Hello,

We run and sell storage servers for shared equipment rooms, and we need a 1U rackmount server chassis with ten hot-swap bays for 2.5-inch drives. Expect 4,000 a year. It is a middle-priced product.

It must fit a 19-inch rack to EIA-310, with M5 fixings and a 450 mm opening, and reach no more than 750 mm behind the front posts. Our slide rails have four keyholes a side, in 1.2 mm steel, for 4 mm necks under 6.5 mm heads. They lie 83, 270, 465 and 607 mm behind the front face of the chassis's rack flanges and 21 mm above its underside. Keep the chassis under 9 kg without drives and motherboard. Fully fitted, allow 15 kg on the rails.

Drives are 15 mm high, to SFF-8201, with SFF-8639 connectors. A technician changes one with one hand, while the server runs, with no more than 20 N of finger effort. Putting a new drive in its carrier must need no tools or screws. Each bay shows activity and faults.

We fit an EEB motherboard, 305 x 330 mm, and one full-height PCIe x16 card. Everything inside draws up to 550 W. One mains supply is enough, 100 to 240 V through a C14 inlet. Air goes from front to rear and may warm by 15 K. A single failed fan motor must not stop the server. The room is dry, at 10 to 35 °C.

The lid must open without tools and leave nothing loose, and fans must change without tools. At the front we want power and identify buttons, lamps, a USB port and a serial label that can be read in the rack. It has to pass IEC 62368-1 and Class A emission limits.

Our factory has machining, welding, lasers, punching, presses, brakes and coating lines. Outside we use moulders, die casters, extruders, spring makers, rubber firms and board houses.

Regards,
Server hardware purchasing

# The design

**What one rack unit leaves**

A rack unit is 44.45 mm, so I make the body 43.4 mm high. The covers are 438 mm wide and the rail studs span 440.4 mm, inside the 450 mm opening. Between the side walls there are 433.2 mm.

The load cases are 15 kg on the rails, about 45 N to mate or part a drive connector, and 550 W of heat. At a 15 K rise the heat needs 550 / (1.2 x 1005 x 15) = 0.030 m³/s, or 30 l/s.

**Ten drives across the front**

Three layers of 15 mm drives make 45 mm, which is too high, and a drive on edge stands 69.85 mm. Two layers must do. Six columns would leave 72.2 mm each, or 2.3 mm beside the drive for carrier and divider, and no room for buttons. Five columns at 81.4 mm pitch leave 80.4 mm clear per bay, and 21.4 mm at the left for the control panel.

**Placing the rest**

Behind the drives come the backplane, the fans and the motherboard. The 100 x 220 mm supply stands beside the board: 305 + 100 = 405 mm fits the width. Behind the board it would add 220 mm and break the 750 mm limit. The card's 120 mm bracket can't stand upright, so a riser card turns the slot and the card lies flat.

**A shell of 1 mm sheet**

The base is one channel of galvanised steel, 1 mm thick. At 1.5 mm, the base and covers would gain about 0.64 m² x 0.5 mm x 7.85 = 2.5 kg, which takes 8.8 kg to 11.3 kg. Rivets join the sheets, because welding would burn off the zinc.

Eight headed studs fit the rails. If only two carry the 15 kg, each takes 74 N up to 1.6 mm out on a 3 mm tail: 74 x 1.6 / 2.65 = 45 MPa in bending, and the steel yields at about 200 MPa. The 1.5 mm ears hold the server in the rack with captive M5 thumbscrews.

**Holding a drive without screws**

Screws would need a tool, so two pins lanced from the left wall of a 0.6 mm steel pan enter the drive's side holes. Two hinged nylon arms put tapered pegs in the right-hand holes and click behind the pan's wall. In the bay an arm has at most 0.7 mm to the divider, while its peg reaches 1.8 mm into the drive, so it can't let go.

**Plugging in with a finger**

Pushing a carrier home by hand would take the full 45 N. A lever does it instead. Its claw enters a window in the divider and bears there at most 6.2 mm from the pivot, with its face then turned 47 degrees. The finger pushes about 50 mm from the pivot: 45 x 6.2 / (49.5 x cos 47°) = 8 N, plus under 1 N for the lever's spring. Pulled open through 62 degrees, the lever presses its heel on the divider's front edge and backs the drive out about 5.6 mm, past the plug's 5.2 mm engagement. Backing it out only 3.6 mm would leave the last 1.6 mm to the hand, at up to 45 N. The claw is then inside the carrier's width, and from there it still catches the window by about 0.5 mm.

A button traps the lever's tip. Its lip lies on an arc about the button's own pin, so a pull on the lever doesn't turn the button. The button spring gives 1.9 N at rest and about 4.7 N when pressed, 11.7 mm from the pin. At the button's middle, 9.25 mm out, that is 2.4 to 5.9 N. A clear twin light pipe in each carrier brings forward the light of two lamps on the backplane, green for activity and amber for faults.

**Moving the air**

Fans of 40 mm are the largest that fit the 41.4 mm between floor and cover. I take six, 56 mm long, each with two counter-rotating rotors and two leads. A shorter single-rotor fan becomes a hole for returning air when its motor stops; here the second rotor still turns.

The backplane's windows total about 2,480 mm². If all the air went through them it would move at 0.030 / 0.00248 = 12 m/s, a velocity head of about 90 Pa against the fans' rated 900 Pa, which they reach only at no flow. The gaps over the drives are tighter, 10 x 69.85 x 1.6 = 1,120 mm², so their pressure loss has to be worked out. Foam 3 mm thick, squeezed to 2 mm, closes the gaps between fans and wall. A band of holes in the main cover also feeds the fans, though a server right above leaves it a 1 mm gap.

**Opening the lid**

Cover screws would come loose above a live board. The front cover therefore stays screwed over the drives, and the main cover slides. One captive thumbscrew is undone and a button pressed; the cover then slides back 10 mm and lifts. Six studs run in L-shaped slots in the walls.

The button bends a 0.6 mm stainless leaf by about 1.1 mm, 33 mm from its rivets: 3 x 193,000 x 0.6 x 1.1 / (2 x 33²) = 175 MPa. Across the two rivet holes only 13.6 of the leaf's 20 mm width is left, which makes about 260 MPa, so the 304 strip should be half hard. Fourteen fingers in the walls earth the covers, whose skirts are bent 1.2 degrees past square to press on them.

**Making it at 4,000 a year**

- **Large sheets** (base, covers, cage roof, fan and rear walls, riser bracket, vent strip) are turret punched and bent. This asks for one thickness, one main bend radius, and reliefs beside the bends. Their cut edges need brushing.
- **Dividers (24,000) and pans (40,000)** pay for progressive dies, and so do the ears. One ear serves both sides when turned over. The small brackets, shield and leaf are also die work.
- **Carrier mouldings** use flame-rated plastics: glass-filled PBT for blocks and levers, PC-ABS for buttons and strips, PA6 for arms. The light pipes are clear PC. Their deep walls need draft; side pins core the blocks' pivot holes.
- **Studs** are cold headed, and the fans' mounts are moulded in silicone.

**Bought parts**

Fans, the 650 W supply, thumbscrews, standoffs, pins, fasteners, connectors, lamps and gaskets are bought in. Board houses make the backplane, control board and riser card.

**Order of assembly**

1. Studs and standoffs go into the sheets.
2. The dividers are riveted to the cage roof. The cage goes into the base, where the dividers' tabs are staked, and the inner walls are riveted in.
3. Foam, control panel, vent strip and ears follow.
4. The backplane drops in front of its floor stops and is screwed to the roof's tabs.
5. Fans, supply, I/O shield, motherboard and riser go in from above.
6. The covers go on, and the finished carriers slide in with their levers open.

**Check against the brief**

- Rack fit and rails: met; 43.4 mm high, 440.4 mm over the studs, studs at the keyholes' places.
- Depth: met; 677 mm from the ears' front face to the rear thumbscrew's head.
- Mass: to be weighed; about 8.8 kg by calculation: base and covers 5.0, other sheet parts 1.2, carriers 0.8, supply 1.1, fans 0.5 and the rest 0.2. That leaves 0.2 kg for the leads, which aren't counted, and for any error in the assumed weights of supply and fans. Above 9 kg, the covers must go to 0.8 mm sheet, which saves about 0.45 kg. The 15 kg rail load is met at the studs, at 45 of about 200 MPa.
- Ten drives, changed with one hand and fitted without tools: met. Swapping them in a running server is to be tested.
- Finger effort: about 9 N by calculation, against 20 N; the lever works over the plug's full 5.2 mm engagement, with 0.4 mm to spare for tolerances, which have to be added up. Friction and the snap over the button are to be tested.
- Activity and fault lights: met; each carrier has its light pipe, with a green and an amber lamp behind it.
- Motherboard and card: met if the board has a x16 slot in sixth place and ports that match the shield, which the buyer has yet to confirm; the card plugs into a x16 slot on the riser card.
- Power: met; 650 W against 550 W, through a C14 inlet.
- 15 K rise, and running with a failed fan motor: to be tested in air at 35 °C, the room's warmest.
- Lid without tools, and nothing loose: met; its thumbscrew is captive.
- Fans without tools: to be tested. They pull off rubber mounts by hand, but their plugs sit about 26 mm under the edge of the screwed front cover, where fingers have little room. If they can't be reached, the leads need couplings behind that edge.
- Front controls and label: met; the control board has two buttons, a USB port, and two green and two amber lamps. The label goes on a tab that pulls out 60 mm.
- IEC 62368-1 and Class A: to be tested.
- Price level: not costed.

Some weak spots stay open. Air through the cover's band bypasses the drives, so the band must shrink if they run hot. Empty cable slots in the foam let some air back and need plugs, which aren't in the model yet, and the fans have no flaps. The arms' click fingers strain about 3% at each use, so their life needs a test, and they must be thinner if they break. The supply can't be changed while the server runs.

design.py (build123d, millimetres) builds the pieces and their assembly, and ends with product, the parts list, where each made piece names the folder of its shop programs. Its other words: bodies: what moves as one, the first standing still; joins: how the copies of a body hold; joints: a tree, each at 0 in the pose drawn; after: joints that move first; holds_by: the pair that keeps a setting, or hand, or load; lifts_off: kept on by its weight, or free to be pulled out; stops: copies that meet at the end of a range; followers: pushed along until they touch; springs: their two ends; cables: drawn only; order: each copy with the way it comes from, and how far; show: about six seconds of the product at work; comes_out: pulls right out; hosted: borne by the machine named in part_of; pushed: stays until it is moved on; bends: pressed aside as the other moves; part_of: the larger machine; limbs: a latch, tab or flap that bends as part of its piece; yearly: how many are made in a year; spec: the ratings, loads, sizes and flows of such a product; aside: pushed off its place meanwhile; tools: tool points with their payload. Part 1 of 2:

FILE: design.py
"""1U rack server chassis with ten 2.5 inch hot-swap bays."""
from math import cos, radians, sin, tan

from build123d import *


# ---- Body. Its pieces are drawn where they stand: x = 0 in the middle, y = 0 at the ears' face.
WIDTH, HEIGHT, DEPTH = 438, 43.4, 676.5
T, BEND, PLAY, DRAFT = 1, 1, 0.2, 0.6  # sheet, inner bend radius, sliding play, mould draft
RELIEF, TAB = 1.2, 15  # slot beside a bend, length of a riveted flange
LID = HEIGHT - T  # underside of the covers
WALL = WIDTH / 2 - T - 2 * PLAY  # outside of the side walls
INSIDE, WALL_TOP, NOSE, REAR = WALL - T, 41.9, 1.2, 666
BETWEEN_BENDS = (T + BEND + RELIEF - INSIDE, INSIDE - T - BEND - RELIEF)
PANEL, RACK_HOLES, EAR_T, EAR_LEG = 482.6, 465.1, 1.5, 25  # EIA-310, 1U
RAIL_Y, RAIL_Z = (83, 270, 465, 607), 21  # studs for the slide rails, which are an accessory
STUD_HEAD, STUD_NECK, STUD_TAIL, NECK_L, HEAD_L = 6.5, 4, 3, 1.6, 1
SINK_D, HOLE = 4.6, 3.2  # countersink and hole of the flush rivets and M3 screws

# ---- Covers
SEAM, SKIRT, COVER_TRAVEL = 163, 32.4, 10
COVER_STUD_Y, COVER_STUD_Z = (200, 420, 615), 36.5
FINGER_Y = (60, 135, 250, 340, 480, 530, 580)  # earthing fingers along the walls' tops
FINGER_L = 16  # long enough for soft sheet to spring back
SKIRT_TOE = 1.2  # the skirts are bent so many degrees further than they sit, and press the fingers in 0.2
KEY_X, KEY_Y, KEY_D, KEY_RIM = -189, 185, 17, 1.1
KEY_STEM, KEY_PEGS, KEY_WELL = 12, (-3.5, 3.5), 2.6  # the button bottoms in its well
LEAF_T, LEAF_W, LEAF_ROOT, LEAF_PRESS = 0.6, 20, 211, 2.5
CATCH_W, CATCH_Y = 12, (166.3, 170)  # the leaf's teeth are clear of the front cover after 7 of the cover's travel
LEAF_Z = LID - KEY_WELL + 0.1  # the leaf presses on the well's underside
PAD_X, PAD_Y, PAD = 187, 192, 26
PULL_X, PULL_W, PULL_Z, PULL_STUD, PULL_TRAVEL = -153, 20, 39.6, 28, 60
DETENT_X, DETENT_L = (2.1, 3.6), 14  # sprung tongue that keeps the pull tab in

# ---- Drive cage
BAY, ROW, FIRST_BAY, CAGE_FRONT = 81.4, 17.2, -194.2, 1.6
BAYS = [FIRST_BAY + BAY * i for i in range(5)]  # right-hand face of each bay's left divider
DIVIDERS = [*BAYS, BAYS[-1] + BAY]
ROWS = [T, T + ROW]
ROOF = T + 2 * ROW  # underside of the cage roof
DIVIDER_TABS = (12, 62, 112)  # staked in the floor
DIVIDER_RIVETS = [(-T - 6, y, ROOF - T) for y in (28, 104)]

# ---- Tray: x from the divider on its left, z from its underside
TRAY_X, TRAY_H, PLATE = (0.3, BAY - T - 0.3), 16.8, 1.2
CORNER_R, RIB_R = PLATE / 2, PLATE / 4  # inside corners of block and strip; tighter where the light pipe and the arms pass
FACE, BLOCK_Y, MID = -1, (13, 14.5), TRAY_H / 2
LEVER_PIN, LEVER_Z, LEVER_END, LEVER_BACK, LEVER_OPEN = (5.5, 5), (1.35, 15.45), 61.5, 1.4, 62  # so far open, it has parted the drive's plug
HEEL_X = (0.6, 2.9)  # the heel is bevelled, so that the next tray passes an open lever
LABEL_X, LABEL_Z = (13.5, 29), (MID - 2.75, MID + 2.75)
CLAW_Y, CLAW_Z, CLAW_ROOT, CLAW_REACH, HUB_TOP = (3.2, 7.5), (6.8, 10.6), 0.9, 6.8, 10.6  # the claw lies above the next tray's arms and ends short of its block
BUTTON_X, BUTTON_PIN, BUTTON_BACK, BUTTON_ROCK = (62, 71.5), (57.5, 6.5), 0.6, 16
BUTTON_TOE = 5.5  # the pressed button stops on its toe, so far beside its pin that it cannot wedge
FOOT_RELIEF = 0.3  # behind its pin the button's foot stands clear of the block
LIP_R, LIP_ARC = 7.7, (-54, -43)  # the button's lip holds the lever on an arc about its pin
PIN_D, PIN_L, SPRING_X, SPRING_D, SPRING_WIRE = 2, 16.5, 69.2, 4, 0.45
COIL_R, WIRE, COIL_TURNS, LEG = 2.7, 0.7, 5, 9  # lever spring, which bears on the block's wall left of the vent
PAN_T, PAN_H, PAN_WALL, PAN_END, EMI_T = 0.6, 15.8, 73.8, 124.5, 0.15
LEAD_IN, LEAD_RISE = 3.3, 1.5  # the tray's rear end tapers
BLOCK_SCREWS, BOSS_ENDS, VENT_X, VENT_Z = (8.9, 49.5), (8.4, LEVER_BACK + PLAY), (11.5, 46.3), (2.7, 14)
WEB_X, STAKE_Y = (77.3, 78.8), (21, 118)
ARM_X, ARM_L, ARM_H, ARM_HUB, ARM_GRIP, ARM_OPEN = 75.5, 32, 4.4, 1.5, 6.5, 60
PEG_SLOT, PEG_SEAT, CLICK, CLICK_T = (-2.3, 4.4), 2.4, 0.6, 1.2  # in the pan's wall; the arm's shoulder, barb and finger
PIPE_X, PIPE_Z, PIPE = 76.2, (8.75, 13.45), 2
DRIVE_X, DRIVE_Y, DRIVE_Z = (1.1, 70.95), (24, 124.45), (PAN_T, PAN_T + 15)  # SFF-8201: 69.85 x 100.45 x 15
PEG_Y, PEG_Z = (DRIVE_Y[1] - 90.6, DRIVE_Y[1] - 14), PAN_T + 3  # SFF-8201 side holes
SOCKET_X, SOCKET_Z, SOCKET_KEY = 40.8, PAN_T + 3.5, -4.9  # SFF-8639: the power contacts lie right of the key, and face the drive's base
ARM_Y = (PEG_Y[0] + ARM_L, PEG_Y[1] - ARM_L)
STAKES = [*[(y, sum(PIPE_Z) / 2) for y in STAKE_Y], (sum(ARM_Y) / 2, PEG_Z)]

# ---- Boards, fans and supply
BOARD_X, BOARD_Y, BOARD_W, BOARD_H, BOARD_T = -189, 128.5, 400, 37.3, 2  # backplane
BOARD_SCREWS, BOARD_SCREW_Z = [x + 9 for x in BAYS] + [200], 30.5
FAN_PLUG_X, PLUG_Z = [x + 23 + 13 * i for x in BAYS[:3] for i in range(4)], 32
PILLARS, PILLAR_Z = [x + 67.5 for x in BAYS], 15.5  # power and SAS plugs between the air windows
CONTROL_X, CONTROL_W, CONTROL_Y, CONTROL_COLUMNS = -206.6, 19.6, 10.5, (-4.4, 4.4)
CONTROL_BARB, BARB_W = (16, 18.5), 4.4
PINHOLE_Z, SWITCH_Z, LAMP_Z, USB_Z, CONTROL_SCREW_Z = 32.7, 26.5, (19.5, 14.8), 8.7, 17.2
USB_LEAD_Z = USB_Z + 1.6  # its header leaves room for the ESD array below it
FAN_X, FAN_Z, FAN_WALL, FAN_L, FAN_HOLES = [-150 + 44 * i for i in range(6)], HEIGHT / 2, 282, 56, 32  # 40 mm fans
LEAD_NOTCHES, NOTCH_W, NOTCH_Z, LEAD_Z, FAN_WALL_TOP = (-194, 125), 26, 23.3, 33, 39.8  # in the fan wall
SLOT_W, SLOT_PITCH = 5, 8  # three slots in the foam over each notch take the leads and the ten data cables
LEADS = [((-SLOT_PITCH, a), (SLOT_PITCH, b)) for a, b in ((4, 4), (7, 6))]  # place and thickness of the leads in each notch
FAN_GAP, FAN_OPENING, SEAL_T = 2, 31, 3  # the fans squeeze the foam by a third
SUPPLY_X, SUPPLY_Y, SUPPLY_H, INLET_X = (112.5, 212.5), (445, REAR - T), 40.5, 178.5
MAIN_X, MAIN_Y, MAIN_Z, PCB = (-213, 92), (332, 662), 5, 1.6  # EEB motherboard, 305 x 330; the riser stands in its sixth slot
RISER_X, RISER_Z, RISER_TOP, RISER_T, RISER_POST = -90, 10.5, 41.4, 1.57, 12  # PCIe: a card's fingers end 104.86 from its bracket's flange
RISER_SLOT_Y, RISER_Y, RISER_SCREW_Z, TONGUE = 575, (510, 640), 33, 8.4  # PCIe: the slot's key lies 59 from the card's bracket
SLOT_PEGS, SLOT_PEG_D = (-30, 43.15), 1.7  # PCIe x16: the slot's pegs, at its key and its end

# ---- Rear face
REAR_TOP, MESH, MESH_PITCH = 41.4, 2.5, 3.55
CARD_X, CARD_Z, BLANK_T, GUARD_SILL = (-201, -81), 28.5, 0.86, 17  # PCIe bracket, 120 x 18.42 x 0.86
BLANK_Z, BLANK_FLANGE, BLANK_NOTCH = (CARD_Z - 9.21, CARD_Z + 9.21), (2.54, 21.59), 5.08  # its flange is offset, and its screw lies on the card's side
CARD_SLOT_Z = CARD_Z + 7  # the card's plane, off its bracket's middle
VIDEO_X, VIDEO_Z, USB_X, NET_X = 67, 13, (37, -0.5), (18.3, -19, -39.6)
PORT_Z, PORT_PLAY = MAIN_Z + PCB, 0.5

UP, DOWN, LEFT, RIGHT, FRONT, BACK = (0, 0, 1), (0, 0, -1), (-1, 0, 0), (1, 0, 0), (0, -1, 0), (0, 1, 0)
SIDES = (-1, 1)
STANDING, HANGING = (Align.CENTER, Align.CENTER, Align.MIN), (Align.CENTER, Align.CENTER, Align.MAX)


def at(x, y, z, way=UP, along=None):
    """A place whose z axis points that way."""
    return Plane((x, y, z), x_dir=along, z_dir=way).location


def on_walls(points, x=WALL):
    return [at(s * x, y, z, (s, 0, 0)) for s in SIDES for y, z in points]


def behind(places, depth):
    """The same places on the far side of the work, facing away."""
    return [p * Pos(0, 0, -depth) * Rot(180, 0, 0) for p in places]


# ---- Fasteners: each place lies under a head and points out of the work
CAGE_RIVETS = [at(x + dx, y, z, DOWN) for x in DIVIDERS for dx, y, z in DIVIDER_RIVETS]
ROOF_RIVETS = on_walls([(35, 29.5), (110, 29.5)])
FAN_WALL_FEET = (*FAN_X[1::3], 170)
FAN_WALL_RIVETS = on_walls([(FAN_WALL + 8, 12)]) + [at(x, FAN_WALL + 8, 0, DOWN) for x in FAN_WALL_FEET]
REAR_TABS, REAR_FOOT = ((-78, -69), (96, 110)), 11  # the feet end behind the motherboard's standoffs
REAR_RIVETS = on_walls([(REAR - 9, 9)]) + [at(WALL, REAR - 9, 31, RIGHT)]
FOOT_RIVETS = [at(sum(x) / 2, REAR - REAR_FOOT + 5, 0, DOWN) for x in REAR_TABS]  # rolled flat, 2.5 under the motherboard
RIVETS = CAGE_RIVETS + FOOT_RIVETS
GUARD_RIVETS = [at(-WALL, REAR - 9, z, LEFT) for z in (23, 36)]
BLIND_RIVETS = ROOF_RIVETS + FAN_WALL_RIVETS + REAR_RIVETS + GUARD_RIVETS
LEAF_RIVETS = [at(KEY_X + x, LEAF_ROOT + 9, HEIGHT) for x in (-4.5, 4.5)]
RAIL_STUDS = on_walls([(y, RAIL_Z) for y in RAIL_Y])
COVER_STUDS = behind(on_walls([(y, COVER_STUD_Z) for y in COVER_STUD_Y], WIDTH / 2), T)
PULL_STUDS = [at(PULL_X, PULL_STUD, PULL_Z)]
STUDS = RAIL_STUDS + COVER_STUDS + PULL_STUDS
EAR_SCREWS = on_walls([(15, HEIGHT / 2 + z) for z in (-12, 12)], WALL + EAR_T)  # their tips lie behind the control board
STRIP_SCREWS = [at(x, 10.5, HEIGHT) for x in (-180, -70, 70, 180)]
LID_SCREWS = [at(s * x, y, HEIGHT) for s in SIDES for x, y in ((178, 85), (75, 105))]
SHIELD_SCREWS = [at(x, REAR, 20.7, BACK) for x in (-71, 97.5)]
FOOT_SCREWS = [at(x, SUPPLY_Y[0] - 9, 0, DOWN) for x in (122, 203)]
FLAT_SCREWS = EAR_SCREWS + STRIP_SCREWS + LID_SCREWS + SHIELD_SCREWS + FOOT_SCREWS
BACKPLANE_SCREWS = [at(x, BOARD_Y + BOARD_T, BOARD_SCREW_Z, BACK) for x in BOARD_SCREWS]
SUPPLY_SCREWS = [at(x, REAR, 21.5, BACK) for x in (118.5, 206.5)]
BRACKET_SCREWS = [at(x, SUPPLY_Y[0] - T, 8, FRONT) for x in (135, 190)]
MAIN_HOLES = [(MAIN_X[0] + x, MAIN_Y[1] - y) for x in (16.5, 141, 298.4) for y in (33 if x > 141 else 10.2, 165.1, 237.5, 322.6)]  # SSI EEB
MAIN_SCREWS = [at(x, y, PORT_Z) for x, y in MAIN_HOLES]
RISER_SCREWS = [at(RISER_X - RISER_T, y, RISER_SCREW_Z, LEFT) for y in (RISER_Y[0] + 6, RISER_Y[1] - 6)]
BLANK_SCREWS = [at(CARD_X[0] + BLANK_T, REAR - 2 * T + BLANK_NOTCH, BLANK_Z[1], RIGHT)]
PAN_SCREWS = BACKPLANE_SCREWS + SUPPLY_SCREWS + BRACKET_SCREWS + MAIN_SCREWS + RISER_SCREWS + BLANK_SCREWS
ROOF_POSTS = [p * Pos(0, 0, ROOF - HEIGHT) for p in STRIP_SCREWS + LID_SCREWS]
MAIN_POSTS = [at(x, y, 0) for x, y in MAIN_HOLES]
RISER_POSTS = [p * Pos(0, 0, -RISER_T - RISER_POST) for p in RISER_SCREWS]
EAR_KNOBS = [at(s * RACK_HOLES / 2, 0, HEIGHT / 2, FRONT) for s in SIDES]
COVER_KNOB, RISER_KNOB = at(103.5, REAR + T, 36, BACK), at(-96, REAR, 12, BACK)
ISOLATORS = [at(x + i * FAN_HOLES / 2, FAN_WALL, FAN_Z + k * FAN_HOLES / 2, BACK) for x in FAN_X for i in SIDES for k in SIDES]
TRAYS = [Pos(x, 0, z) for x in BAYS for z in reversed(ROWS)]
TRAY_SCREWS = [at(x, BLOCK_Y[1] + EMI_T + sheets * PAN_T, MID, BACK) for x, sheets in zip(BLOCK_SCREWS, (2, 1))]
ARMS = [at(ARM_X, y, PEG_Z, way, RIGHT) for y, way in zip(ARM_Y, (UP, DOWN))]
POST_D, MAIN_POST_D, EAR_PILOT, REAR_PILOT = 4.2, 5.4, 8, 5.5  # holes for standoffs and ferrules
EAR_STROKE, REAR_STROKE = 7.6, 3  # of the captive thumbscrews

# ---- Forms pressed into the sheet
SINK = {"form": "countersink", "d": SINK_D, "hole": HOLE}
COLLAR = {"form": "extrude", "tap": 3, "h": 1.1}
LEDGE = {"form": "lance", "w": 14, "l": 3.2, "rise": 90}
MOUTH_LEDGE = {**LEDGE, "w": 9}
STOP = {"form": "bridge", "l": 9, "w": 3, "h": 1.5}
DRIVE_PIN = {"form": "lance", "w": 2.2, "l": 1.8, "rise": 90}
CONTACT = {"form": "lance", "w": 2, "l": 2.4, "rise": 11}  # a ramp, down which the cover's skirt slides
BOSS = {"form": "emboss", "l": 3, "w": 3.4, "r": 1, "h": 0.5}
STRAP = {"form": "bridge", "l": 16, "w": 7, "h": 2}
DISH = {"form": "emboss", "l": PAD, "w": PAD, "r": 5, "h": T}
WELL = {"form": "emboss", "d": KEY_D + 0.6, "h": KEY_WELL, "hole": KEY_STEM + 0.8}
SEAT = {"form": "emboss", "l": 12, "w": 12, "r": 2, "h": PULL_Z - ROOF - T, "hole": HOLE}
FORMED = []  # each form that has been pressed, with its place


def plan(z):
    return Plane.XY.offset(z)


def front(y):
    return Plane.XZ.offset(-y)


def side(x):
    return Plane.YZ.offset(x)


def about(middle, size):
    return middle - size / 2, middle + size / 2


def block(x, y, z, mode=Mode.ADD):
    """A box between two values on each axis."""
    with Locations(tuple(sum(v) / 2 for v in (x, y, z))):
        Box(*[abs(b - a) for a, b in (x, y, z)], mode=mode)


def cut(x, y, z):
    block(x, y, z, Mode.SUBTRACT)


def drafted(x, y, z, way, mode=Mode.ADD):
    """A box that narrows that way by the draft."""
    with BuildPart() as box:
        block(x, y, z)
        root, *flanks, _ = box.faces().sort_by(Axis((0, 0, 0), way))
        draft(flanks, Plane(root.center(), z_dir=way), DRAFT)
    add(box.part, mode=mode)


def peg(places, d, length, taper=DRAFT, mode=Mode.ADD):
    """A round boss, or a cored hole, that narrows from each place."""
    with Locations(*places):
        Cone(d / 2, d / 2 - length * tan(radians(taper)), length, align=STANDING, mode=mode)


def round_corners(edges, radius=CORNER_R):
    """Rounds the inside corners along the walls; the short ones at the ends of ribs stay square."""
    fillet(edges.filter_by(lambda edge: edge.length > 5.5 and edge.is_interior), radius)


def pivot_hole(x, y):
    pierce([at(x, y, MID)], PIN_D + 0.15, MID)


def on_lip(angle, play=0):
    """A point of the arc on which the lever's tongue meets the button's lip."""
    return BUTTON_PIN[0] + (LIP_R + play) * cos(radians(angle)), BUTTON_PIN[1] + (LIP_R + play) * sin(radians(angle))


def fold(plane, points, length, t=T, r=BEND):
    """Sheet folded along the mid-line through the points."""
    here, *corners, end = map(Vector, points)
    with BuildSketch(plane) as section:
        with BuildLine():
            for corner, ahead in zip(corners, [*corners[1:], end]):
                a, b = (corner - here).normalized(), (ahead - corner).normalized()
                setback = (r + t / 2) * (b - a).length / (b + a).length
                Line(here, corner - a * setback)
                TangentArc(corner - a * setback, here := corner + b * setback, tangent=a)
            Line(here, end)
        trace(line_width=t)
    extrude(section.sketch, amount=length, dir=plane.z_dir)


def channel(half, y, web, tip, t=T):
    """A channel along y: its outside is 2 x half wide, its web's mid-plane at z = web."""
    x = half - t / 2
    fold(front(y[1]), [(-x, tip), (-x, web), (x, web), (x, tip)], y[1] - y[0], t)


def pierce(places, d, depth=4):
    with Locations(*places):
        Hole(d / 2, depth)


def mesh(plane, points, size=MESH):
    """Square vent holes."""
    with Locations(plane), Locations(*points):
        Box(size, size, 3, mode=Mode.SUBTRACT)


def turned(points, mode=Mode.ADD):
    """The outline (radius, z) revolved about z."""
    with BuildSketch(Plane.XZ) as outline:
        Polygon(*points, align=None)
    revolve(outline.sketch, Axis.Z, mode=mode)


def press(form, places, t=T):
    """Presses a form that rises from the sheet's face at each place."""
    FORMED.extend((form, place) for place in places)
    kind, d, l, w, h = (form.get(key) for key in ("form", "d", "l", "w", "h"))
    with BuildPart() as metal:
        if kind == "extrude":
            Cylinder((form["tap"] + t) / 2, h, align=STANDING)
        elif kind == "halfshear":
            Cylinder(d / 2, h, align=STANDING)
        elif kind == "emboss" and d:
            Cone(d / 2 + h, d / 2, h, align=STANDING)
        elif kind == "emboss":
            with BuildSketch():
                RectangleRounded(l + 2 * h, w + 2 * h, form["r"] + h)
            extrude(amount=h)
            draft(metal.faces().filter_by(Axis.Z, reverse=True), Plane.XY, 45)
        elif kind == "bridge":
            with BuildSketch(front(w / 2)):
                Trapezoid(l, h, 45, align=(Align.CENTER, Align.MIN))
            extrude(amount=w)
        elif kind == "lance":
            with Locations(Location((0, -l / 2, -t / 2), (form["rise"], 0, 0))):
                Box(w, l, t, align=(Align.CENTER, Align.MIN, Align.CENTER))
    with BuildPart() as room:
        if kind == "countersink":
            turned([(0, 0), (d / 2, 0), (form["hole"] / 2, (form["hole"] - d) / 2), (form["hole"] / 2, -t), (0, -t)])
        elif kind == "extrude":
            Cylinder(form["tap"] / 2, 2 * (h + t))
        elif kind == "lance":
            Box(w, l, t, align=HANGING)
        else:
            add(metal.part.moved(Pos(0, 0, -t)))
    steps = [(metal.part, Mode.ADD), (room.part, Mode.SUBTRACT)]
    for shape, mode in reversed(steps) if kind == "lance" else steps:
        if shape:
            with Locations(*places):
                add(shape, mode=mode)


# ================================================================ body
def make_base():
    with BuildPart() as base:
        channel(WALL, (NOSE, REAR), T / 2, WALL_TOP)
        with BuildSketch(side(0)):
            with Locations(*[(y, COVER_STUD_Z) for y in COVER_STUD_Y]):  # L-slots for the cover's studs
                half = STUD_NECK / 2 + PLAY
                Polygon((-half, -half), (COVER_TRAVEL + half, -half), (COVER_TRAVEL + half, 7), (5, 7), (5, half), (-half, half), align=None)
            with Locations(*[(y, COVER_STUD_Z) for y in FINGER_Y]):  # U-slots round the earthing fingers
                root = -FINGER_L
                Polygon((root, -3.5), (3.5, -3.5), (3.5, 3.5), (root, 3.5), (root, 2.3), (2.3, 2.3), (2.3, -2.3), (root, -2.3), align=None)
            with Locations((183, 0)):  # side vents through the bottom bend
                with GridLocations(7, 0, 7, 1):
                    Rectangle(3.5, 9)
            with Locations((194, RAIL_Z), (343, RAIL_Z)):  # holes for the rails' catches
                Circle(2.25)
            with Locations((503, COVER_STUD_Z), (541, COVER_STUD_Z)):
                Circle(1.75)
        walls = extrude(amount=WALL + 1, both=True, mode=Mode.PRIVATE)
        add(split(walls, side(INSIDE - 3), mode=Mode.PRIVATE), mode=Mode.SUBTRACT)
        add(split(walls, side(3 - INSIDE), Keep.BOTTOM, mode=Mode.PRIVATE), mode=Mode.SUBTRACT)
        cut(about(CONTROL_X, 6.6), (CONTROL_BARB[0] - PLAY, CONTROL_BARB[1] + PLAY), (0, T))  # for the control face's barb
        pierce(MAIN_POSTS, MAIN_POST_D)
        press(SINK, BLIND_RIVETS + FOOT_RIVETS + FOOT_SCREWS + behind(RAIL_STUDS, T) + [at(x - T / 2, y, 0, DOWN) for x in DIVIDERS for y in DIVIDER_TABS])
        press(COLLAR, behind(EAR_SCREWS, EAR_T + T))
        press(CONTACT, [at(s * WALL, y, COVER_STUD_Z, (s, 0, 0), (0, -s, 0)) for s in SIDES for y in FINGER_Y])
        press(STOP, [at(x + dx, BOARD_Y + BOARD_T + PLAY / 2 + STOP["w"] / 2, T, UP, RIGHT) for x in BAYS for dx in (30, 68)])  # behind the backplane's lower edge
    return base.part

def make_divider(staked=True):  # its right-hand face lies at x = 0
    with BuildPart() as divider:
        fold(front(BOARD_Y - 5), [(-T / 2, T), (-T / 2, ROOF - T / 2), (-T - 12, ROOF - T / 2)], BOARD_Y - 5 - BLOCK_Y[1])
        block((-T, 0), (CAGE_FRONT, BOARD_Y - 0.1), (T, ROOF - 3))
        block((-T, 0), (CAGE_FRONT, BLOCK_Y[1] - RELIEF), (T, ROOF))
        with BuildSketch(side(-T)):  # tabs, spread into the floor's countersinks
            with Locations(*[(y, 0) for y in DIVIDER_TABS]):
                half = [(1.45, T), (1.45, 0.7), (2.2, 0)] if staked else [(1.45, T), (1.45, 0.4), (0.8, -0.35)]
                Polygon(*reversed(half), *[(-y, z) for y, z in half], align=None)
        extrude(amount=T, dir=RIGHT)
        pierce([at(0, p.position.Y, p.position.Z, RIGHT) for p in ROOF_RIVETS[:2]], 5, T)  # room for the unset rivets
        for z in ROWS:  # windows for the levers' claws
            cut((-T, 0), (CLAW_Y[0] - PLAY / 2, BLOCK_Y[0]), (z + CLAW_Z[0] - 0.5, z + CLAW_Z[1] + 0.5))
        z = ROWS[1] - (T + LEDGE["l"]) / 2
        ys = [BLOCK_Y[1] + LEDGE["w"] / 2 + 18.5 * i for i in range(6)]
        press(MOUTH_LEDGE, [at(0, CAGE_FRONT + 1.5 + MOUTH_LEDGE["w"] / 2, z, RIGHT, FRONT)])
        press(LEDGE, [at(-T, y, z, LEFT, BACK) for y in ys[::2]] + [at(0, y, z, RIGHT, FRONT) for y in ys[1::2]])
        press(SINK, [at(*p, DOWN) for p in DIVIDER_RIVETS])
    return divider.part


def make_cage_roof():
    with BuildPart() as roof:
        mid, end = ROOF + T / 2, BOARD_Y - T - BEND
        for y in ((22, FINGER_Y[0] - FINGER_L), (FINGER_Y[0] + 4, FINGER_Y[1] - FINGER_L)):  # the flanges leave the earthing fingers room to give
            channel(INSIDE, y, mid, 25)
        block(BETWEEN_BENDS, (NOSE, end - 1), (ROOF, ROOF + T))
        for x in BOARD_SCREWS:  # tabs that carry the backplane
            fold(side(x - 5), [(end - 3, mid), (BOARD_Y - T / 2, mid), (BOARD_Y - T / 2, BOARD_SCREW_Z - 4)], 10)
        cut(about(CONTROL_X, 11.6), (0, NOSE + 1.7), (ROOF, ROOF + T))  # for the control face's tongue
        pierce(CAGE_RIVETS + ROOF_RIVETS, HOLE)
        pierce(ROOF_POSTS, POST_D)
        press(COLLAR, behind(BACKPLANE_SCREWS, BOARD_T + T))
        press(SEAT, [at(PULL_X, PULL_STUD, ROOF + T)])
        pierce(PULL_STUDS, HOLE)
    return roof.part


def make_fan_wall():
    with BuildPart() as wall:
        mid, tip, top = FAN_WALL + T / 2, FAN_WALL + TAB, LID - 0.1
        x = INSIDE - T / 2
        fold(plan(3), [(-x, tip), (-x, mid), (x, mid), (x, tip)], 18)
        block(BETWEEN_BENDS, about(mid, T), (T, FAN_WALL_TOP))
        fold(side(FAN_X[0] - 24), [(mid, top - 4), (mid, top - T / 2), (tip - 5, top - T / 2)], FAN_X[-1] - FAN_X[0] + 48, r=0.8)
        for foot in FAN_WALL_FEET:
            cut(about(foot, 18 + 2 * RELIEF), about(mid, T), (T, 3.5))
            fold(side(foot - 9), [(tip, 1.5 * T), (mid, 1.5 * T), (mid, 4)], 18)
        with BuildSketch(front(mid)):
            with Locations(*[(x, FAN_Z) for x in FAN_X]):
                Circle(19)
            with Locations((0, FAN_Z)):
                Rectangle(WIDTH, FAN_OPENING, mode=Mode.INTERSECT)
            with Locations(*[(x, NOTCH_Z) for x in LEAD_NOTCHES]):
                RectangleRounded(NOTCH_W, HEIGHT, 3, align=(Align.CENTER, Align.MIN))
        extrude(amount=T, both=True, mode=Mode.SUBTRACT)
        pierce(ISOLATORS, 3.4)
        pierce(FAN_WALL_RIVETS, HOLE)
    return wall.part


def make_fan_seal():
    """Foam on the fan wall, from wall to wall and from floor to cover; flat, like the backplane."""
    with BuildPart() as seal:
        with BuildSketch(mode=Mode.PRIVATE) as opening:
            Circle(19)
            Rectangle(40, FAN_OPENING, mode=Mode.INTERSECT)
            Rectangle(35.6, 35.6, rotation=45, mode=Mode.INTERSECT)
            with GridLocations(FAN_HOLES, FAN_HOLES, 2, 2):
                Circle(1.7)
        with BuildSketch():
            with Locations((0, T)):
                RectangleRounded(2 * INSIDE, LID + 0.6 - T, BEND, align=(Align.CENTER, Align.MIN))
            with Locations(*[(x, FAN_Z) for x in FAN_X]):
                add(opening.sketch, mode=Mode.SUBTRACT)
            with Locations(*[(x, NOTCH_Z + T) for x in LEAD_NOTCHES]):  # leads and data cables are pressed in from above
                with GridLocations(SLOT_PITCH, 0, 3, 1):
                    RectangleRounded(SLOT_W, HEIGHT, 2, align=(Align.CENTER, Align.MIN), mode=Mode.SUBTRACT)
        extrude(amount=SEAL_T)
    return seal.part


def make_rear_wall():
    with BuildPart() as wall:
        mid, tip, x = REAR - T / 2, REAR - TAB - 1, INSIDE - T / 2
        y = (REAR - T, REAR)
        fold(plan(3), [(-x, tip), (-x, mid), (x, mid), (x, tip)], REAR_TOP - 3)
        block(BETWEEN_BENDS, y, (T, 3))
        for a, b in REAR_TABS:
            cut((a - RELIEF, b + RELIEF), y, (T, 3.5))
            fold(side(a), [(REAR - REAR_FOOT, 1.5 * T), (mid, 1.5 * T), (mid, 4)], b - a)
        cut((-WALL, -79), (tip, REAR), (GUARD_SILL, HEIGHT))  # for the riser
        cut((-67.3, 93.5), y, (4.7, 39.2))  # for the I/O shield
        cut((122.5, 202.5), y, (3, 39.4))  # for the supply
        vents = [(-82.5 - MESH_PITCH * i, 4.6 + MESH_PITCH * k) for i in range(37) for k in range(3)]
        knob = RISER_KNOB.position
        mesh(front(mid), [(u, v) for u, v in vents if (v < 10 or -197 < u < knob.X) and (Vector(u, REAR, v) - knob).length > 6.5])
        pierce([at(x, REAR, 13.2, BACK) for x in (-202, -208)], 2.5)
        pierce([at(206.5, REAR, 31.6, BACK)], 5)
        pierce(REAR_RIVETS + FOOT_RIVETS + SUPPLY_SCREWS, HOLE)
        pierce([RISER_KNOB], REAR_PILOT)
        press(SINK, SHIELD_SCREWS)
        press(COLLAR, behind([COVER_KNOB], 2 * T))
    return wall.part


def make_io_shield():
    with BuildPart() as shield:
        y = (REAR - 2 * T, REAR - T)
        block((-75, 100.5), y, (3.2, REAR_TOP))
        cells = [(i, k) for i in range(45) for k in range(4) if k or not 19 <= i <= 24]
        cells += [(i, 4) for i in range(45) if not 13 <= i <= 28] + [(i, k) for i in (0, 1) for k in range(5, 10)]
        cells += [(i, k) for i in range(41, 45) for k in (5, 6)] + [(i, k) for i in (40, 41, 42, 43) for k in (8, 9)]
        mesh(front(REAR - 1.5 * T), [(91 - MESH_PITCH * i, 37.5 - 3.5 * k) for i, k in cells])
        cut(about(VIDEO_X, 31.5), y, about(VIDEO_Z, 11))
        for x in USB_X:
            cut(about(x, 14.5), y, (PORT_Z - PORT_PLAY, PORT_Z + 15.6 + PORT_PLAY))
        for x in NET_X:
            cut(about(x, 17.5), y, (PORT_Z - PORT_PLAY, PORT_Z + 13.3 + PORT_PLAY))
        press(COLLAR, behind(SHIELD_SCREWS, 2 * T))
    return shield.part


def make_corner_guard():
    with BuildPart() as guard:
        outer, inner, end = T / 2 - INSIDE, CARD_X[0] - T / 2, DEPTH - T / 2
        fold(plan(GUARD_SILL + 0.5), [(outer, REAR - TAB - 1), (outer, end), (inner, end), (inner, REAR)], WALL_TOP - GUARD_SILL - 0.5)
        mesh(front(end), [((outer + inner) / 2 + 3 * i, 22 + 3 * k) for i in (-1, 0, 1) for k in range(5)], 2)
        mesh(side(outer), [(REAR + 3 * i, 33 + 3 * k) for i in (1, 2) for k in range(3)], 2)
        pierce([at((outer + inner) / 2, end, 38.3, BACK)], 2.5)
        pierce(GUARD_RIVETS, HOLE)
        press(COLLAR, behind(BLANK_SCREWS, BLANK_T + T))
    return guard.part


def make_riser_bracket():
    with BuildPart() as bracket:
        mid, face, web = RISER_TOP - T / 2, REAR - 1.5 * T, RISER_X + RISER_POST - T / 2
        y, left, nose = about(face, T), CARD_X[0] + 2, RISER_Y[0] - 6
        fold(side(left), [(face - 28, mid), (face, mid), (face, GUARD_SILL - 2)], web - 2 - left)
        fold(front(face - 3), [(web - 24, mid), (web, mid), (web, 20)], face - 3 - nose)
        fillet(bracket.edges().filter_by(Axis.Z).sort_by_distance((web - 24, face - 28, mid))[0], 10)
        block(about(RISER_KNOB.position.X, 9), y, (8, GUARD_SILL))  # tongue for the thumbscrew
        cut((-196, -98), y, about(CARD_Z, 16))  # card window
        pierce([at(web - 16, face - 22, mid)], 16)  # finger hole
        pierce([at(web - 30, face - 17, mid), at(web - 9, nose + 6, mid)], 2.5)
        with BuildSketch(plan(RISER_TOP)):  # vents through the rear bend
            with Locations(((left + web) / 2 - 2, face)):
                with GridLocations(6.5, 0, 17, 1):
                    Rectangle(3.5, 7)
        extrude(amount=-3, mode=Mode.SUBTRACT)
        mesh(side(web), [(RISER_SLOT_Y + 5 * i, 24 + 5 * k) for i in range(-10, 11) for k in range(3)], 3.5)
        pierce(RISER_POSTS, POST_D)
        press(COLLAR, behind([RISER_KNOB], 2 * T))
        press(STRAP, [at(CARD_X[1] - 5, y[0], CARD_Z, FRONT, UP)])  # holds the card bracket's tip
        press(BOSS, [at(-93.5, y[1], CARD_Z + z, BACK, RIGHT) for z in (-5.5, 5.5)])
    return bracket.part


def make_slot_blank():
    with BuildPart() as blank:
        x, y, screw = CARD_X[0] + BLANK_T / 2, REAR - 2 * T - BLANK_T / 2, BLANK_SCREWS[0].position
        (low, high), flange, bend = BLANK_Z, [BLANK_Z[0] + z for z in BLANK_FLANGE], BEND + BLANK_T / 2
        fold(plan(flange[0]), [(x, y + 11), (x, y), (CARD_X[1] - 10, y)], high - flange[0], BLANK_T)
        block(about(x, BLANK_T), (y + bend + 0.3, y + 11), flange)
        block((x + bend + 0.3, CARD_X[1] - 10), about(y, BLANK_T), (low, high))
        block((CARD_X[1] - 10, CARD_X[1]), about(y, BLANK_T), about(CARD_Z, 10.2))
        with BuildSketch(side(x)):  # the screw's notch
            SlotCenterPoint((screw.Y, flange[1]), (screw.Y, screw.Z), 4.42)
        extrude(amount=BLANK_T, both=True, mode=Mode.SUBTRACT)
    return blank.part


def make_supply_bracket():
    with BuildPart() as bracket:
        y = SUPPLY_Y[0] - T / 2
        fold(side(SUPPLY_X[0] + 2), [(y - TAB, 1.5 * T), (y, 1.5 * T), (y, 13)], SUPPLY_X[1] - SUPPLY_X[0] - 4)
        pierce(BRACKET_SCREWS, HOLE)
        press(COLLAR, behind(FOOT_SCREWS, 2 * T))
    return bracket.part


def make_ear():
    """The right one; turned over, it is the left one."""
    with BuildPart() as ear:
        x, y = WALL + EAR_T / 2, EAR_T / 2
        fold(plan(0), [(x, EAR_LEG), (x, y), (PANEL / 2, y)], HEIGHT, EAR_T)
        fillet(ear.edges().filter_by(Axis.Y).group_by(Axis.X)[-1], 2)
        pierce(EAR_KNOBS[1:], EAR_PILOT)
        press(SINK, EAR_SCREWS[2:], EAR_T)
    return ear.part


def make_vent_strip():
    with BuildPart() as strip:
        mid = HEIGHT - T / 2
        fold(side(0.4 - WALL), [(EAR_LEG, mid), (T / 2, mid), (T / 2, ROOF + 0.1)], 2 * (WALL - 0.4))
        slots = [-211 + 5.3 * i for i in range(9)] + [x - 1 + 5.3 * i for x in BAYS[1:] for i in range(12)]
        with Locations(*[(x, 0, PULL_Z) for x in slots]):  # vents through the bend
            Box(3, 5.2, 5, align=STANDING, mode=Mode.SUBTRACT)
        cut(about(PULL_X, PULL_W + 2 * PLAY), (0, 2.6), (PULL_Z, HEIGHT))
        for x in BAYS[1:]:  # notches over the dividers
            cut((x - 8, x), (0, T), (ROOF, ROOF + T + PLAY))
        press(SINK, STRIP_SCREWS)
    return strip.part


def joggled_tabs(spans, edge, way):
    """Tabs that step down from a cover's edge and reach under the next cover."""
    mid, low = LID + T / 2, LID - T / 2 - 0.3
    for a, b, reach in spans:
        cut((a - RELIEF, b + RELIEF), (edge - 11 * way, edge), (LID, HEIGHT))
        fold(side(a), [(edge - 12 * way, mid), (edge - 9 * way, mid), (edge - 1.5 * way, low), (edge + reach * way, low)], b - a)


def make_front_cover():
    with BuildPart() as cover:
        channel(WIDTH / 2, (EAR_LEG + PLAY, SEAM), LID + T / 2, SKIRT)
        joggled_tabs([(*about(KEY_X, LEAF_W), 10), (-128, -72, 10), (-23, 33, 10), (82, 133, 10)], SEAM, 1)
        cut(about(KEY_X, CATCH_W + 2), (CATCH_Y[0] - 0.5, CATCH_Y[1] + 0.3), (LID - 2, LID))  # window for the catch
        press(SINK, LID_SCREWS)
    return cover.part


def make_main_cover():
    with BuildPart() as cover:
        mid, knob = LID + T / 2, COVER_KNOB.position
        channel(WIDTH / 2, (SEAM + PLAY, REAR - T), mid, SKIRT)
        joggled_tabs([(-172, -135, 7), (-65, -30, 7), (40, 75, 7), (140, 170, 7)], SEAM + PLAY, -1)
        fold(side(-185), [(REAR - 5, mid), (REAR + T / 2, mid), (REAR + T / 2, 38.8)], knob.X + 6 + 185)
        block(about(knob.X, 12), (REAR, REAR + T), (knob.Z - 5.5, 39))
        block((2 - WIDTH / 2 + RELIEF, -188), (REAR - T, DEPTH), (LID, HEIGHT))  # over the corner guard
        pierce([(5 * i + 2.5 * (k % 2), KEY_Y + 4.3 * k, LID) for i in range(-28, 28) for k in (-1, 0, 1)], 3.5)  # vent band
        pierce([COVER_KNOB], REAR_PILOT)
        press(SINK, LEAF_RIVETS + behind(COVER_STUDS, T))
        press(DISH, [at(PAD_X, PAD_Y, LID, DOWN)])
        press(WELL, [at(KEY_X, KEY_Y, LID, DOWN)])
        pierce([(KEY_X, KEY_Y, LID)], WELL["hole"])
    return cover.part


def make_cover_leaf():
    with BuildPart() as leaf:
        high, low, (tip, heel) = LID - LEAF_T / 2, LEAF_Z - LEAF_T / 2, CATCH_Y
        left, right = about(KEY_X, CATCH_W - LEAF_T)
        fold(front(heel), [(left, LID - 0.1), (left, low), (right, low), (right, LID - 0.1)], heel - tip, LEAF_T, LEAF_T)  # two teeth
        with BuildSketch(side(KEY_X)):  # their ramps
            Polygon((tip, LEAF_Z + LEAF_T + 0.1), (heel - 0.8, LID - 0.1), (tip, LID - 0.1), align=None)
        extrude(amount=CATCH_W, both=True, mode=Mode.SUBTRACT)
        block(about(KEY_X, CATCH_W - 4 * LEAF_T), (heel, heel + RELIEF), about(low, LEAF_T))
        fold(side(KEY_X - LEAF_W / 2), [(LEAF_ROOT + 16, high), (LEAF_ROOT, high), (LEAF_ROOT - 7, low), (heel + RELIEF, low)], LEAF_W, LEAF_T)
        pierce(LEAF_RIVETS, HOLE)
        pierce([at(KEY_X + x, KEY_Y, LEAF_Z) for x in KEY_PEGS], 2.6)
    return leaf.part


def make_cover_button(staked=True):
    with BuildPart() as button:
        r, stem, top = KEY_D / 2, KEY_STEM / 2, HEIGHT - LEAF_Z
        turned([(0, 0), (stem, 0), (stem, top - KEY_RIM), (r, top - KEY_RIM), (r, top), (stem, top), (stem - 1, top - 0.6), (0, top - 0.6)])
        with Locations(*[(x, 0, 0) for x in KEY_PEGS]):  # pegs, heat staked under the leaf
            Cylinder(1.2, LEAF_T if staked else LEAF_T + 1.8, align=HANGING)
            if staked:
                with Locations((0, 0, -LEAF_T - 0.4)):
                    Cylinder(1.8, 0.8)
    return button.part


def make_grip_pad():
    with BuildPart() as pad:
        with BuildSketch():
            RectangleRounded(PAD - PLAY, PAD - PLAY, DISH["r"])
        extrude(amount=T)
    return pad.part


def make_pull_tab():
    with BuildPart() as tab:
        with BuildSketch():
            with Locations((0, -2.5)):
                RectangleRounded(PULL_W, PULL_STUD + PULL_TRAVEL + 10, 1, align=(Align.CENTER, Align.MIN))
            with Locations((0, PULL_STUD + PULL_TRAVEL / 2)):  # its ends stop on the stud
                SlotCenterToCenter(PULL_TRAVEL, STUD_NECK + PLAY, rotation=90, mode=Mode.SUBTRACT)
            with Locations((0, PULL_STUD)):  # slit round the tongue
                x = DETENT_X[1]
                Polygon((0, -0.2), (x + 1, -0.2), (x + 1, DETENT_L), (x, DETENT_L), (x, 0.8), (0, 0.8), align=None, mode=Mode.SUBTRACT)
            with Locations((DETENT_X[0] + 0.4, PULL_STUD + 1.8)):  # its bump
                Circle(0.9)
        extrude(amount=1.2)
        block(about(0, PULL_W - 2), (-2.5, -1.2), (0, 2.6))  # finger lip
    return tab.part


def make_stud(staked=True):
    """Stands on z = 0; its tail is spread into the sheet's countersink."""
    with BuildPart() as stud:
        tail = [(STUD_TAIL / 2, 0), (STUD_TAIL / 2, -0.25), (SINK_D / 2 - 0.05, -T), (0, -T)] if staked else [(STUD_TAIL / 2, 0), (STUD_TAIL / 2, -1.44), (0, -1.44)]
        top = NECK_L + HEAD_L
        turned([(0, top), (STUD_HEAD / 2, top), (STUD_HEAD / 2, NECK_L), (STUD_NECK / 2, NECK_L), (STUD_NECK / 2, 0), *tail])
        fillet(stud.edges().sort_by(Axis.Z)[-1], 0.4)
    return stud.part


def make_isolator():  # along z; its neck passes a fan's flange, the seal and the fan wall, which begins at z = 0
    with BuildPart() as isolator:
        end = [(1.7, 0), (2.5, 0), (2.5, 0.6), (1.2, 3), (1, 12), (0, 12)]  # a barb and a tail to pull it by
        bead = [(1.7, -FAN_GAP), (2.2, -FAN_GAP), (1.7, 0.8 - FAN_GAP)]
        turned([*[(r, -FAN_GAP - 4 - z) for r, z in reversed(end)], *bead, *[(r, T + z) for r, z in end]])
    return isolator.part

def make_control_face():
    with BuildPart() as face:
        low, high, back, (barb, tip) = T + PLAY, ROOF - PLAY, 1.6, CONTROL_BARB
        with BuildSketch(front(back)):
            with Locations((0, (low + high) / 2)):
                RectangleRounded(CONTROL_W, high - low, 1.2)
        extrude(amount=back)
        drafted(about(0, 17), (back, CONTROL_Y), (high - 1.1, high), BACK)
        block(about(0, 11), (NOSE, NOSE + 1.6), (high - 1, ROOF + 2))  # tongue between the vent strip and the roof
        for x in (-6.3, 6.3):  # ribs under the board and stops on the floor's edge
            drafted(about(x, 4.2), (back, CONTROL_Y), (low, low + 1.1), BACK)
            block(about(x, 4.2), (0, NOSE), (0.1, low))
        drafted(about(0, 6), (back, tip), (low, low + 1.2), BACK)  # arm with a barb in the floor
        with BuildSketch(side(0)):
            Polygon((barb, low + 0.5), (barb, 0.2), (barb + 0.5, 0.2), (tip, low + 0.5), align=None)
        extrude(amount=BARB_W / 2, both=True)
        peg([at(0, back, CONTROL_SCREW_Z, BACK)], 4.5, CONTROL_Y - back)
        peg([at(0, CONTROL_Y, CONTROL_SCREW_Z, FRONT)], 1.8, CONTROL_Y - back, mode=Mode.SUBTRACT)
        for z, d in ((PINHOLE_Z, 1.6), (SWITCH_Z, 6), *[(z, 2.2) for z in LAMP_Z]):
            pierce([at(x, 0, z, FRONT) for x in CONTROL_COLUMNS], d, back)
        cut(about(0, 13.6), (0, back), about(USB_Z, 6.2))
    return face.part


# ================================================================ tray
def make_tray_pan():
    with BuildPart() as pan:
        mid, left, right, wall = PAN_T / 2, TRAY_X[0] + PAN_T / 2, PAN_WALL - PAN_T / 2, BLOCK_Y[1] + EMI_T + PAN_T / 2
        fold(front(PAN_END), [(left, PAN_H), (left, mid), (right, mid), (right, PAN_H)], PAN_END - wall - 2, PAN_T, PAN_T)
        fold(side(left + 1.6), [(wall + 4, mid), (wall, mid), (wall, DRIVE_Z[1] - 0.4)], right - left - 3.2, PAN_T, PAN_T)
        chamfer(pan.edges().filter_by(Axis.X).group_by(Axis.Y)[-1].group_by(Axis.Z)[-1], 2)
        tie = wall + PAN_T + 0.02
        fold(plan(2.2), [(left, wall + 4), (left, tie), (VENT_X[0], tie)], 13, PAN_T, PAN_T)  # a screw ties the left wall to the front one
        fold(side(left + 0.9), [(PAN_END - 1, mid), (PAN_END + 0.6, mid), (PAN_END + LEAD_IN, mid + LEAD_RISE)], 10, PAN_T, PAN_T)  # rides up on the ledges
        cut(VENT_X, about(wall, 1), VENT_Z)
        pierce(TRAY_SCREWS, 2.4)
        for y, s in zip(PEG_Y, (1, -1)):
            cut(about(right, 1), [y + s * v for v in PEG_SLOT], about(PEG_Z, PEG_SEAT + PLAY))
        pierce([at(PAN_WALL, y, z, RIGHT) for y, z in STAKES], 2.5)
        press(DRIVE_PIN, [at(left + mid, y, PEG_Z + DRIVE_PIN["l"] / 2, RIGHT, BACK) for y in PEG_Y], PAN_T)
    return pan.part


def make_side_strip(staked=True):
    with BuildPart() as strip:
        y, top, inner, nose = (BLOCK_Y[1] + PLAY, PAN_END), PAN_H, (PAN_WALL, WEB_X[0]), PAN_END + LEAD_IN
        for x, rim, mode in (((WEB_X[0], TRAY_X[1]), 0, Mode.ADD), ((WEB_X[1], BAY), PLATE, Mode.SUBTRACT)):  # web and two runners
            with BuildSketch(side(x[0])):
                half = [(y[0], rim), (PAN_END, rim), (nose, rim + LEAD_RISE)]
                Polygon(*half, *[(u, top - z) for u, z in reversed(half)], align=None)
            extrude(amount=x[1] - x[0], dir=RIGHT, mode=mode)
        with BuildSketch(plan(0)):
            Polygon((TRAY_X[1], PAN_END), (TRAY_X[1], nose), (WEB_X[1], nose), align=None)
        extrude(amount=top, dir=UP, mode=Mode.SUBTRACT)
        window = about(PEG_Z, ARM_H + 2 * PLAY)
        for z in (0, window[1], top - PLATE):
            drafted(inner, y, (z, z + PLATE), LEFT)
        for x, radius in zip(WEB_X, (RIB_R, CORNER_R)):
            round_corners(strip.edges().filter_by_position(Axis.X, *about(x, PLAY)), radius)
        for pivot, s in zip(ARM_Y, (1, -1)):  # each arm's window, with room for a fingertip, and its bearings, which the pan closes
            cut((PAN_WALL, BAY), (pivot + 0.9 * s, pivot - (ARM_L + ARM_GRIP + 6.5) * s), window)
            cut((PAN_WALL, ARM_X + (PIN_D + PLAY) / 2), about(pivot, PIN_D + PLAY), (0, window[1] + PLATE))
        wall = PAN_WALL - PAN_T
        peg([at(WEB_X[0], y, z, LEFT) for y, z in STAKES], 2.3, WEB_X[0] - wall + (0 if staked else 1.8))  # posts, heat staked inside the pan
        if staked:
            peg([at(wall, y, z, LEFT) for y, z in STAKES], 3.8, 0.6)
    return strip.part


def make_peg_arm():
    """Swings about z. Its peg enters the drive, its shoulder keeps the drive on the pan's pins, and its finger clicks behind the pan's wall."""
    with BuildPart() as arm:
        outer, drive, wall = TRAY_X[1] - PLAY / 2 - ARM_X, DRIVE_X[1] - ARM_X, PAN_WALL - PAN_T - ARM_X
        skin, tip, (near, far) = outer - 1.3, -ARM_L - ARM_GRIP, (PEG_SLOT[1] - ARM_L, PEG_SLOT[0] + PLAY / 2 - ARM_L)
        with BuildSketch():  # bar, whose end stands free as a grip
            Circle(ARM_HUB)
            Polygon((-0.8, 0), (skin, -24), (skin, tip), (outer, tip), (outer, -20), (ARM_HUB, 0), align=None)
        extrude(amount=ARM_H / 2, both=True)
        with BuildSketch():
            Polygon((skin, far), (skin, 2 - ARM_L), (drive, 2 - ARM_L), (drive, far + 0.4), (wall, far), align=None)
            Polygon((skin, near - CLICK_T), (skin, near), (wall, near), (wall - 0.35, near + CLICK), (wall - 1.6, near - 0.3), (wall - 1.6, near - CLICK_T), align=None)
        extrude(amount=PEG_SEAT / 2, both=True, dir=UP)
        peg([at(drive, -ARM_L, 0, LEFT)], 2.3, 1.8, 9)
        Cylinder(PIN_D / 2, ARM_H + 2 * PLATE)
    return arm.part


def make_light_pipe():
    with BuildPart() as pipe:
        x = about(PIPE_X, PIPE)
        for z in PIPE_Z:
            block(x, (2.6, BOARD_Y - 1.5), about(z, PIPE))
        for y, s in zip(STAKE_Y, (1, -1)):  # rungs outside the strip's posts
            block((PAN_WALL + PLAY, x[1]), about(y - 2.5 * s, 2), PIPE_Z)
    return pipe.part


def make_front_block():
    with BuildPart() as body:
        y, pillar, top = BLOCK_Y[0], (PAN_WALL, TRAY_X[1] - 0.9), DRIVE_Z[1] - 0.4
        block((TRAY_X[0], pillar[1]), BLOCK_Y, (0, TRAY_H))
        left, right = (3.1, 14), (BUTTON_PIN[0] - 4, TRAY_X[1])
        for x, nose, z in (((TRAY_X[0], left[1]), 1, 0), (left, 1, TRAY_H - PLATE), (right, 3.5, 0), (right, 3.5, TRAY_H - PLATE)):  # cheeks for the two pins, clear of the mouth's ledge and the lever's tip
            block(x, BLOCK_Y, (z, z + PLATE))
            drafted(x, (nose, y), (z, z + PLATE), FRONT)
        drafted((12, right[0] + 2), (y - 3.5, y), (0, PLATE), FRONT)  # rib under the vent
        drafted(pillar, (2.5, y), (0.3, TRAY_H - 0.3), FRONT)
        drafted((pillar[0] + 1.1, pillar[1] - 1.2), (3.7, BLOCK_Y[1]), (1.5, TRAY_H - 1.5), FRONT, Mode.SUBTRACT)
        round_corners(body.edges())
        for x in ((0, left[0]), (left[1], right[0])):  # the wall is lower beside the upper cheeks
            cut(x, BLOCK_Y, (top, TRAY_H))
        drafted((18, right[0] - 1.5), (y - 3.5, y), (top - PLATE, top), FRONT)  # rib over the vent
        for z in PIPE_Z:
            cut(about(PIPE_X, PIPE + PLAY), (2, 5), about(z, PIPE + PLAY))
        stop = Vector(LEVER_PIN) + Vector(-4, CLAW_Y[1] - LEVER_PIN[1]).rotate(Axis.Z, -LEVER_OPEN)
        foot = stop.X - (y - stop.Y) / tan(radians(LEVER_OPEN))
        with BuildSketch(plan(PLATE / 2)):  # rib on which the open lever's claw lies
            Polygon((foot, y), (stop.X, stop.Y), (stop.X + 1.6, stop.Y), (stop.X + 1.9, y), align=None)
        extrude(amount=HUB_TOP - PLATE / 2, dir=UP)
        for x, end in zip(BLOCK_SCREWS, BOSS_ENDS):  # screw bosses; the shut lever rests on the long one
            peg([at(x, y, MID, FRONT)], 4.6, y - end)
        peg([at(SPRING_X, y, MID, FRONT)], 2.8, 3, 6)
        cut(VENT_X, BLOCK_Y, VENT_Z)
        peg([at(x, BLOCK_Y[1], MID, FRONT) for x in BLOCK_SCREWS], 1.9, 11, mode=Mode.SUBTRACT)
        pierce([at(*p, MID) for p in (LEVER_PIN, BUTTON_PIN)], PIN_D, MID)
    return body.part


def make_lever():
    with BuildPart() as lever:
        (px, py), (low, high), end, back = LEVER_PIN, LEVER_Z, LEVER_END, LEVER_BACK
        with BuildSketch(plan(low)):  # face, with the heel at the left and the tongue at the right
            tongue = on_lip(LIP_ARC[1])
            Polygon((HEEL_X[1], FACE), (8.4, FACE), (9.6, FACE + 0.8), (10.8, FACE), (end, FACE), on_lip(-58.7), on_lip(LIP_ARC[0] + 3), tongue, (tongue[0], tongue[1] + 0.3),
                    (end + 0.2, 2.9), (end - 3.5, 2.9), (end - 5, back), (2.5, back), (HEEL_X[0], 0.5), align=None)
        extrude(amount=high - low, taper=DRAFT)
        with BuildSketch(plan(low)):  # hub
            with Locations(LEVER_PIN):
                Circle(3)
            Polygon((px - 1.8, 0.4), (px + 1.8, 0.4), (px + 1.8, py), (px, CLAW_Y[1]), (CLAW_ROOT, CLAW_Y[1]), (CLAW_ROOT, CLAW_Y[0]), (px - 1.8, 2.2), align=None)
        extrude(amount=HUB_TOP - low, taper=DRAFT)
        with BuildSketch(plan(HUB_TOP)):  # arbor of the spring
            with Locations(LEVER_PIN):
                Circle(COIL_R - WIRE / 2 - PLAY)
        extrude(amount=high - HUB_TOP, taper=DRAFT)
        with BuildSketch(plan(low)):  # stiffening rib
            Polygon((px, 0.4), (end - 3, 0.4), (end - 3, 2.9), (end - 9, 2.9), (25, py + 3), (px, py + 3), align=None)
        extrude(amount=2)
        with BuildSketch(plan(CLAW_Z[0])):  # claw
            Polygon((px - CLAW_REACH, CLAW_Y[0]), (px, CLAW_Y[0]), (px, CLAW_Y[1]), (px - CLAW_REACH + 0.6, CLAW_Y[1]), align=None)
        extrude(amount=CLAW_Z[1] - CLAW_Z[0], taper=DRAFT)
        pivot_hole(px, py)
        cut(LABEL_X, (FACE, FACE + 0.5), LABEL_Z)  # label field
    return lever.part


def make_button():
    with BuildPart() as button:
        (px, py), (left, right), back, seat = BUTTON_PIN, BUTTON_X, BUTTON_BACK, BLOCK_Y[0]
        toe = py + (seat - py - BUTTON_TOE * sin(radians(BUTTON_ROCK))) / cos(radians(BUTTON_ROCK))
        with BuildSketch(plan(MID)):  # face with its lip, crank round the lever's tip and hub; the foot rocks between two stops
            Polygon((left, FACE), (right, FACE), (right, back), (left + 4.5, back), (left + 4.5, 4.4), (left + 2.5, py), (px + 2.2, py + 0.6), (px + 1, py + 2.4), (px + 1, py + 3.4),
                    (px + BUTTON_TOE, toe - 1.4), (px + BUTTON_TOE, toe), (px, seat - FOOT_RELIEF), (px - 3, seat), (px - 3, seat - 1.4), (px - 1.2, py + 3.4), (px - 2.3, py + 1), (px - 2.3, py - 1.2), (px - 1.1, py - 2.4),
                    (left + 1.2, py - 2.4), (left + 2.3, 3), (left + 2.3, 1.5), on_lip(LIP_ARC[1] + 2, 0.08), on_lip(LIP_ARC[0], 0.08), align=None)
        extrude(amount=MID - LEVER_Z[0], taper=DRAFT)
        chamfer(button.edges().group_by(Axis.Z)[-1].sort_by_distance((px, seat, TRAY_H))[:2], CORNER_R)  # the foot clears the block's inside corners
        mirror(about=plan(MID))
        peg([at(SPRING_X, back - PLAY, MID, BACK)], 2.8, 2, 10)
        with BuildSketch(front(FACE + PLAY)):  # raised arrow
            Polygon((left + 1, MID - 5.6), (right - 0.7, MID), (left + 1, MID + 5.6), align=None)
        extrude(amount=0.8)
        pivot_hole(px, py)
    return button.part
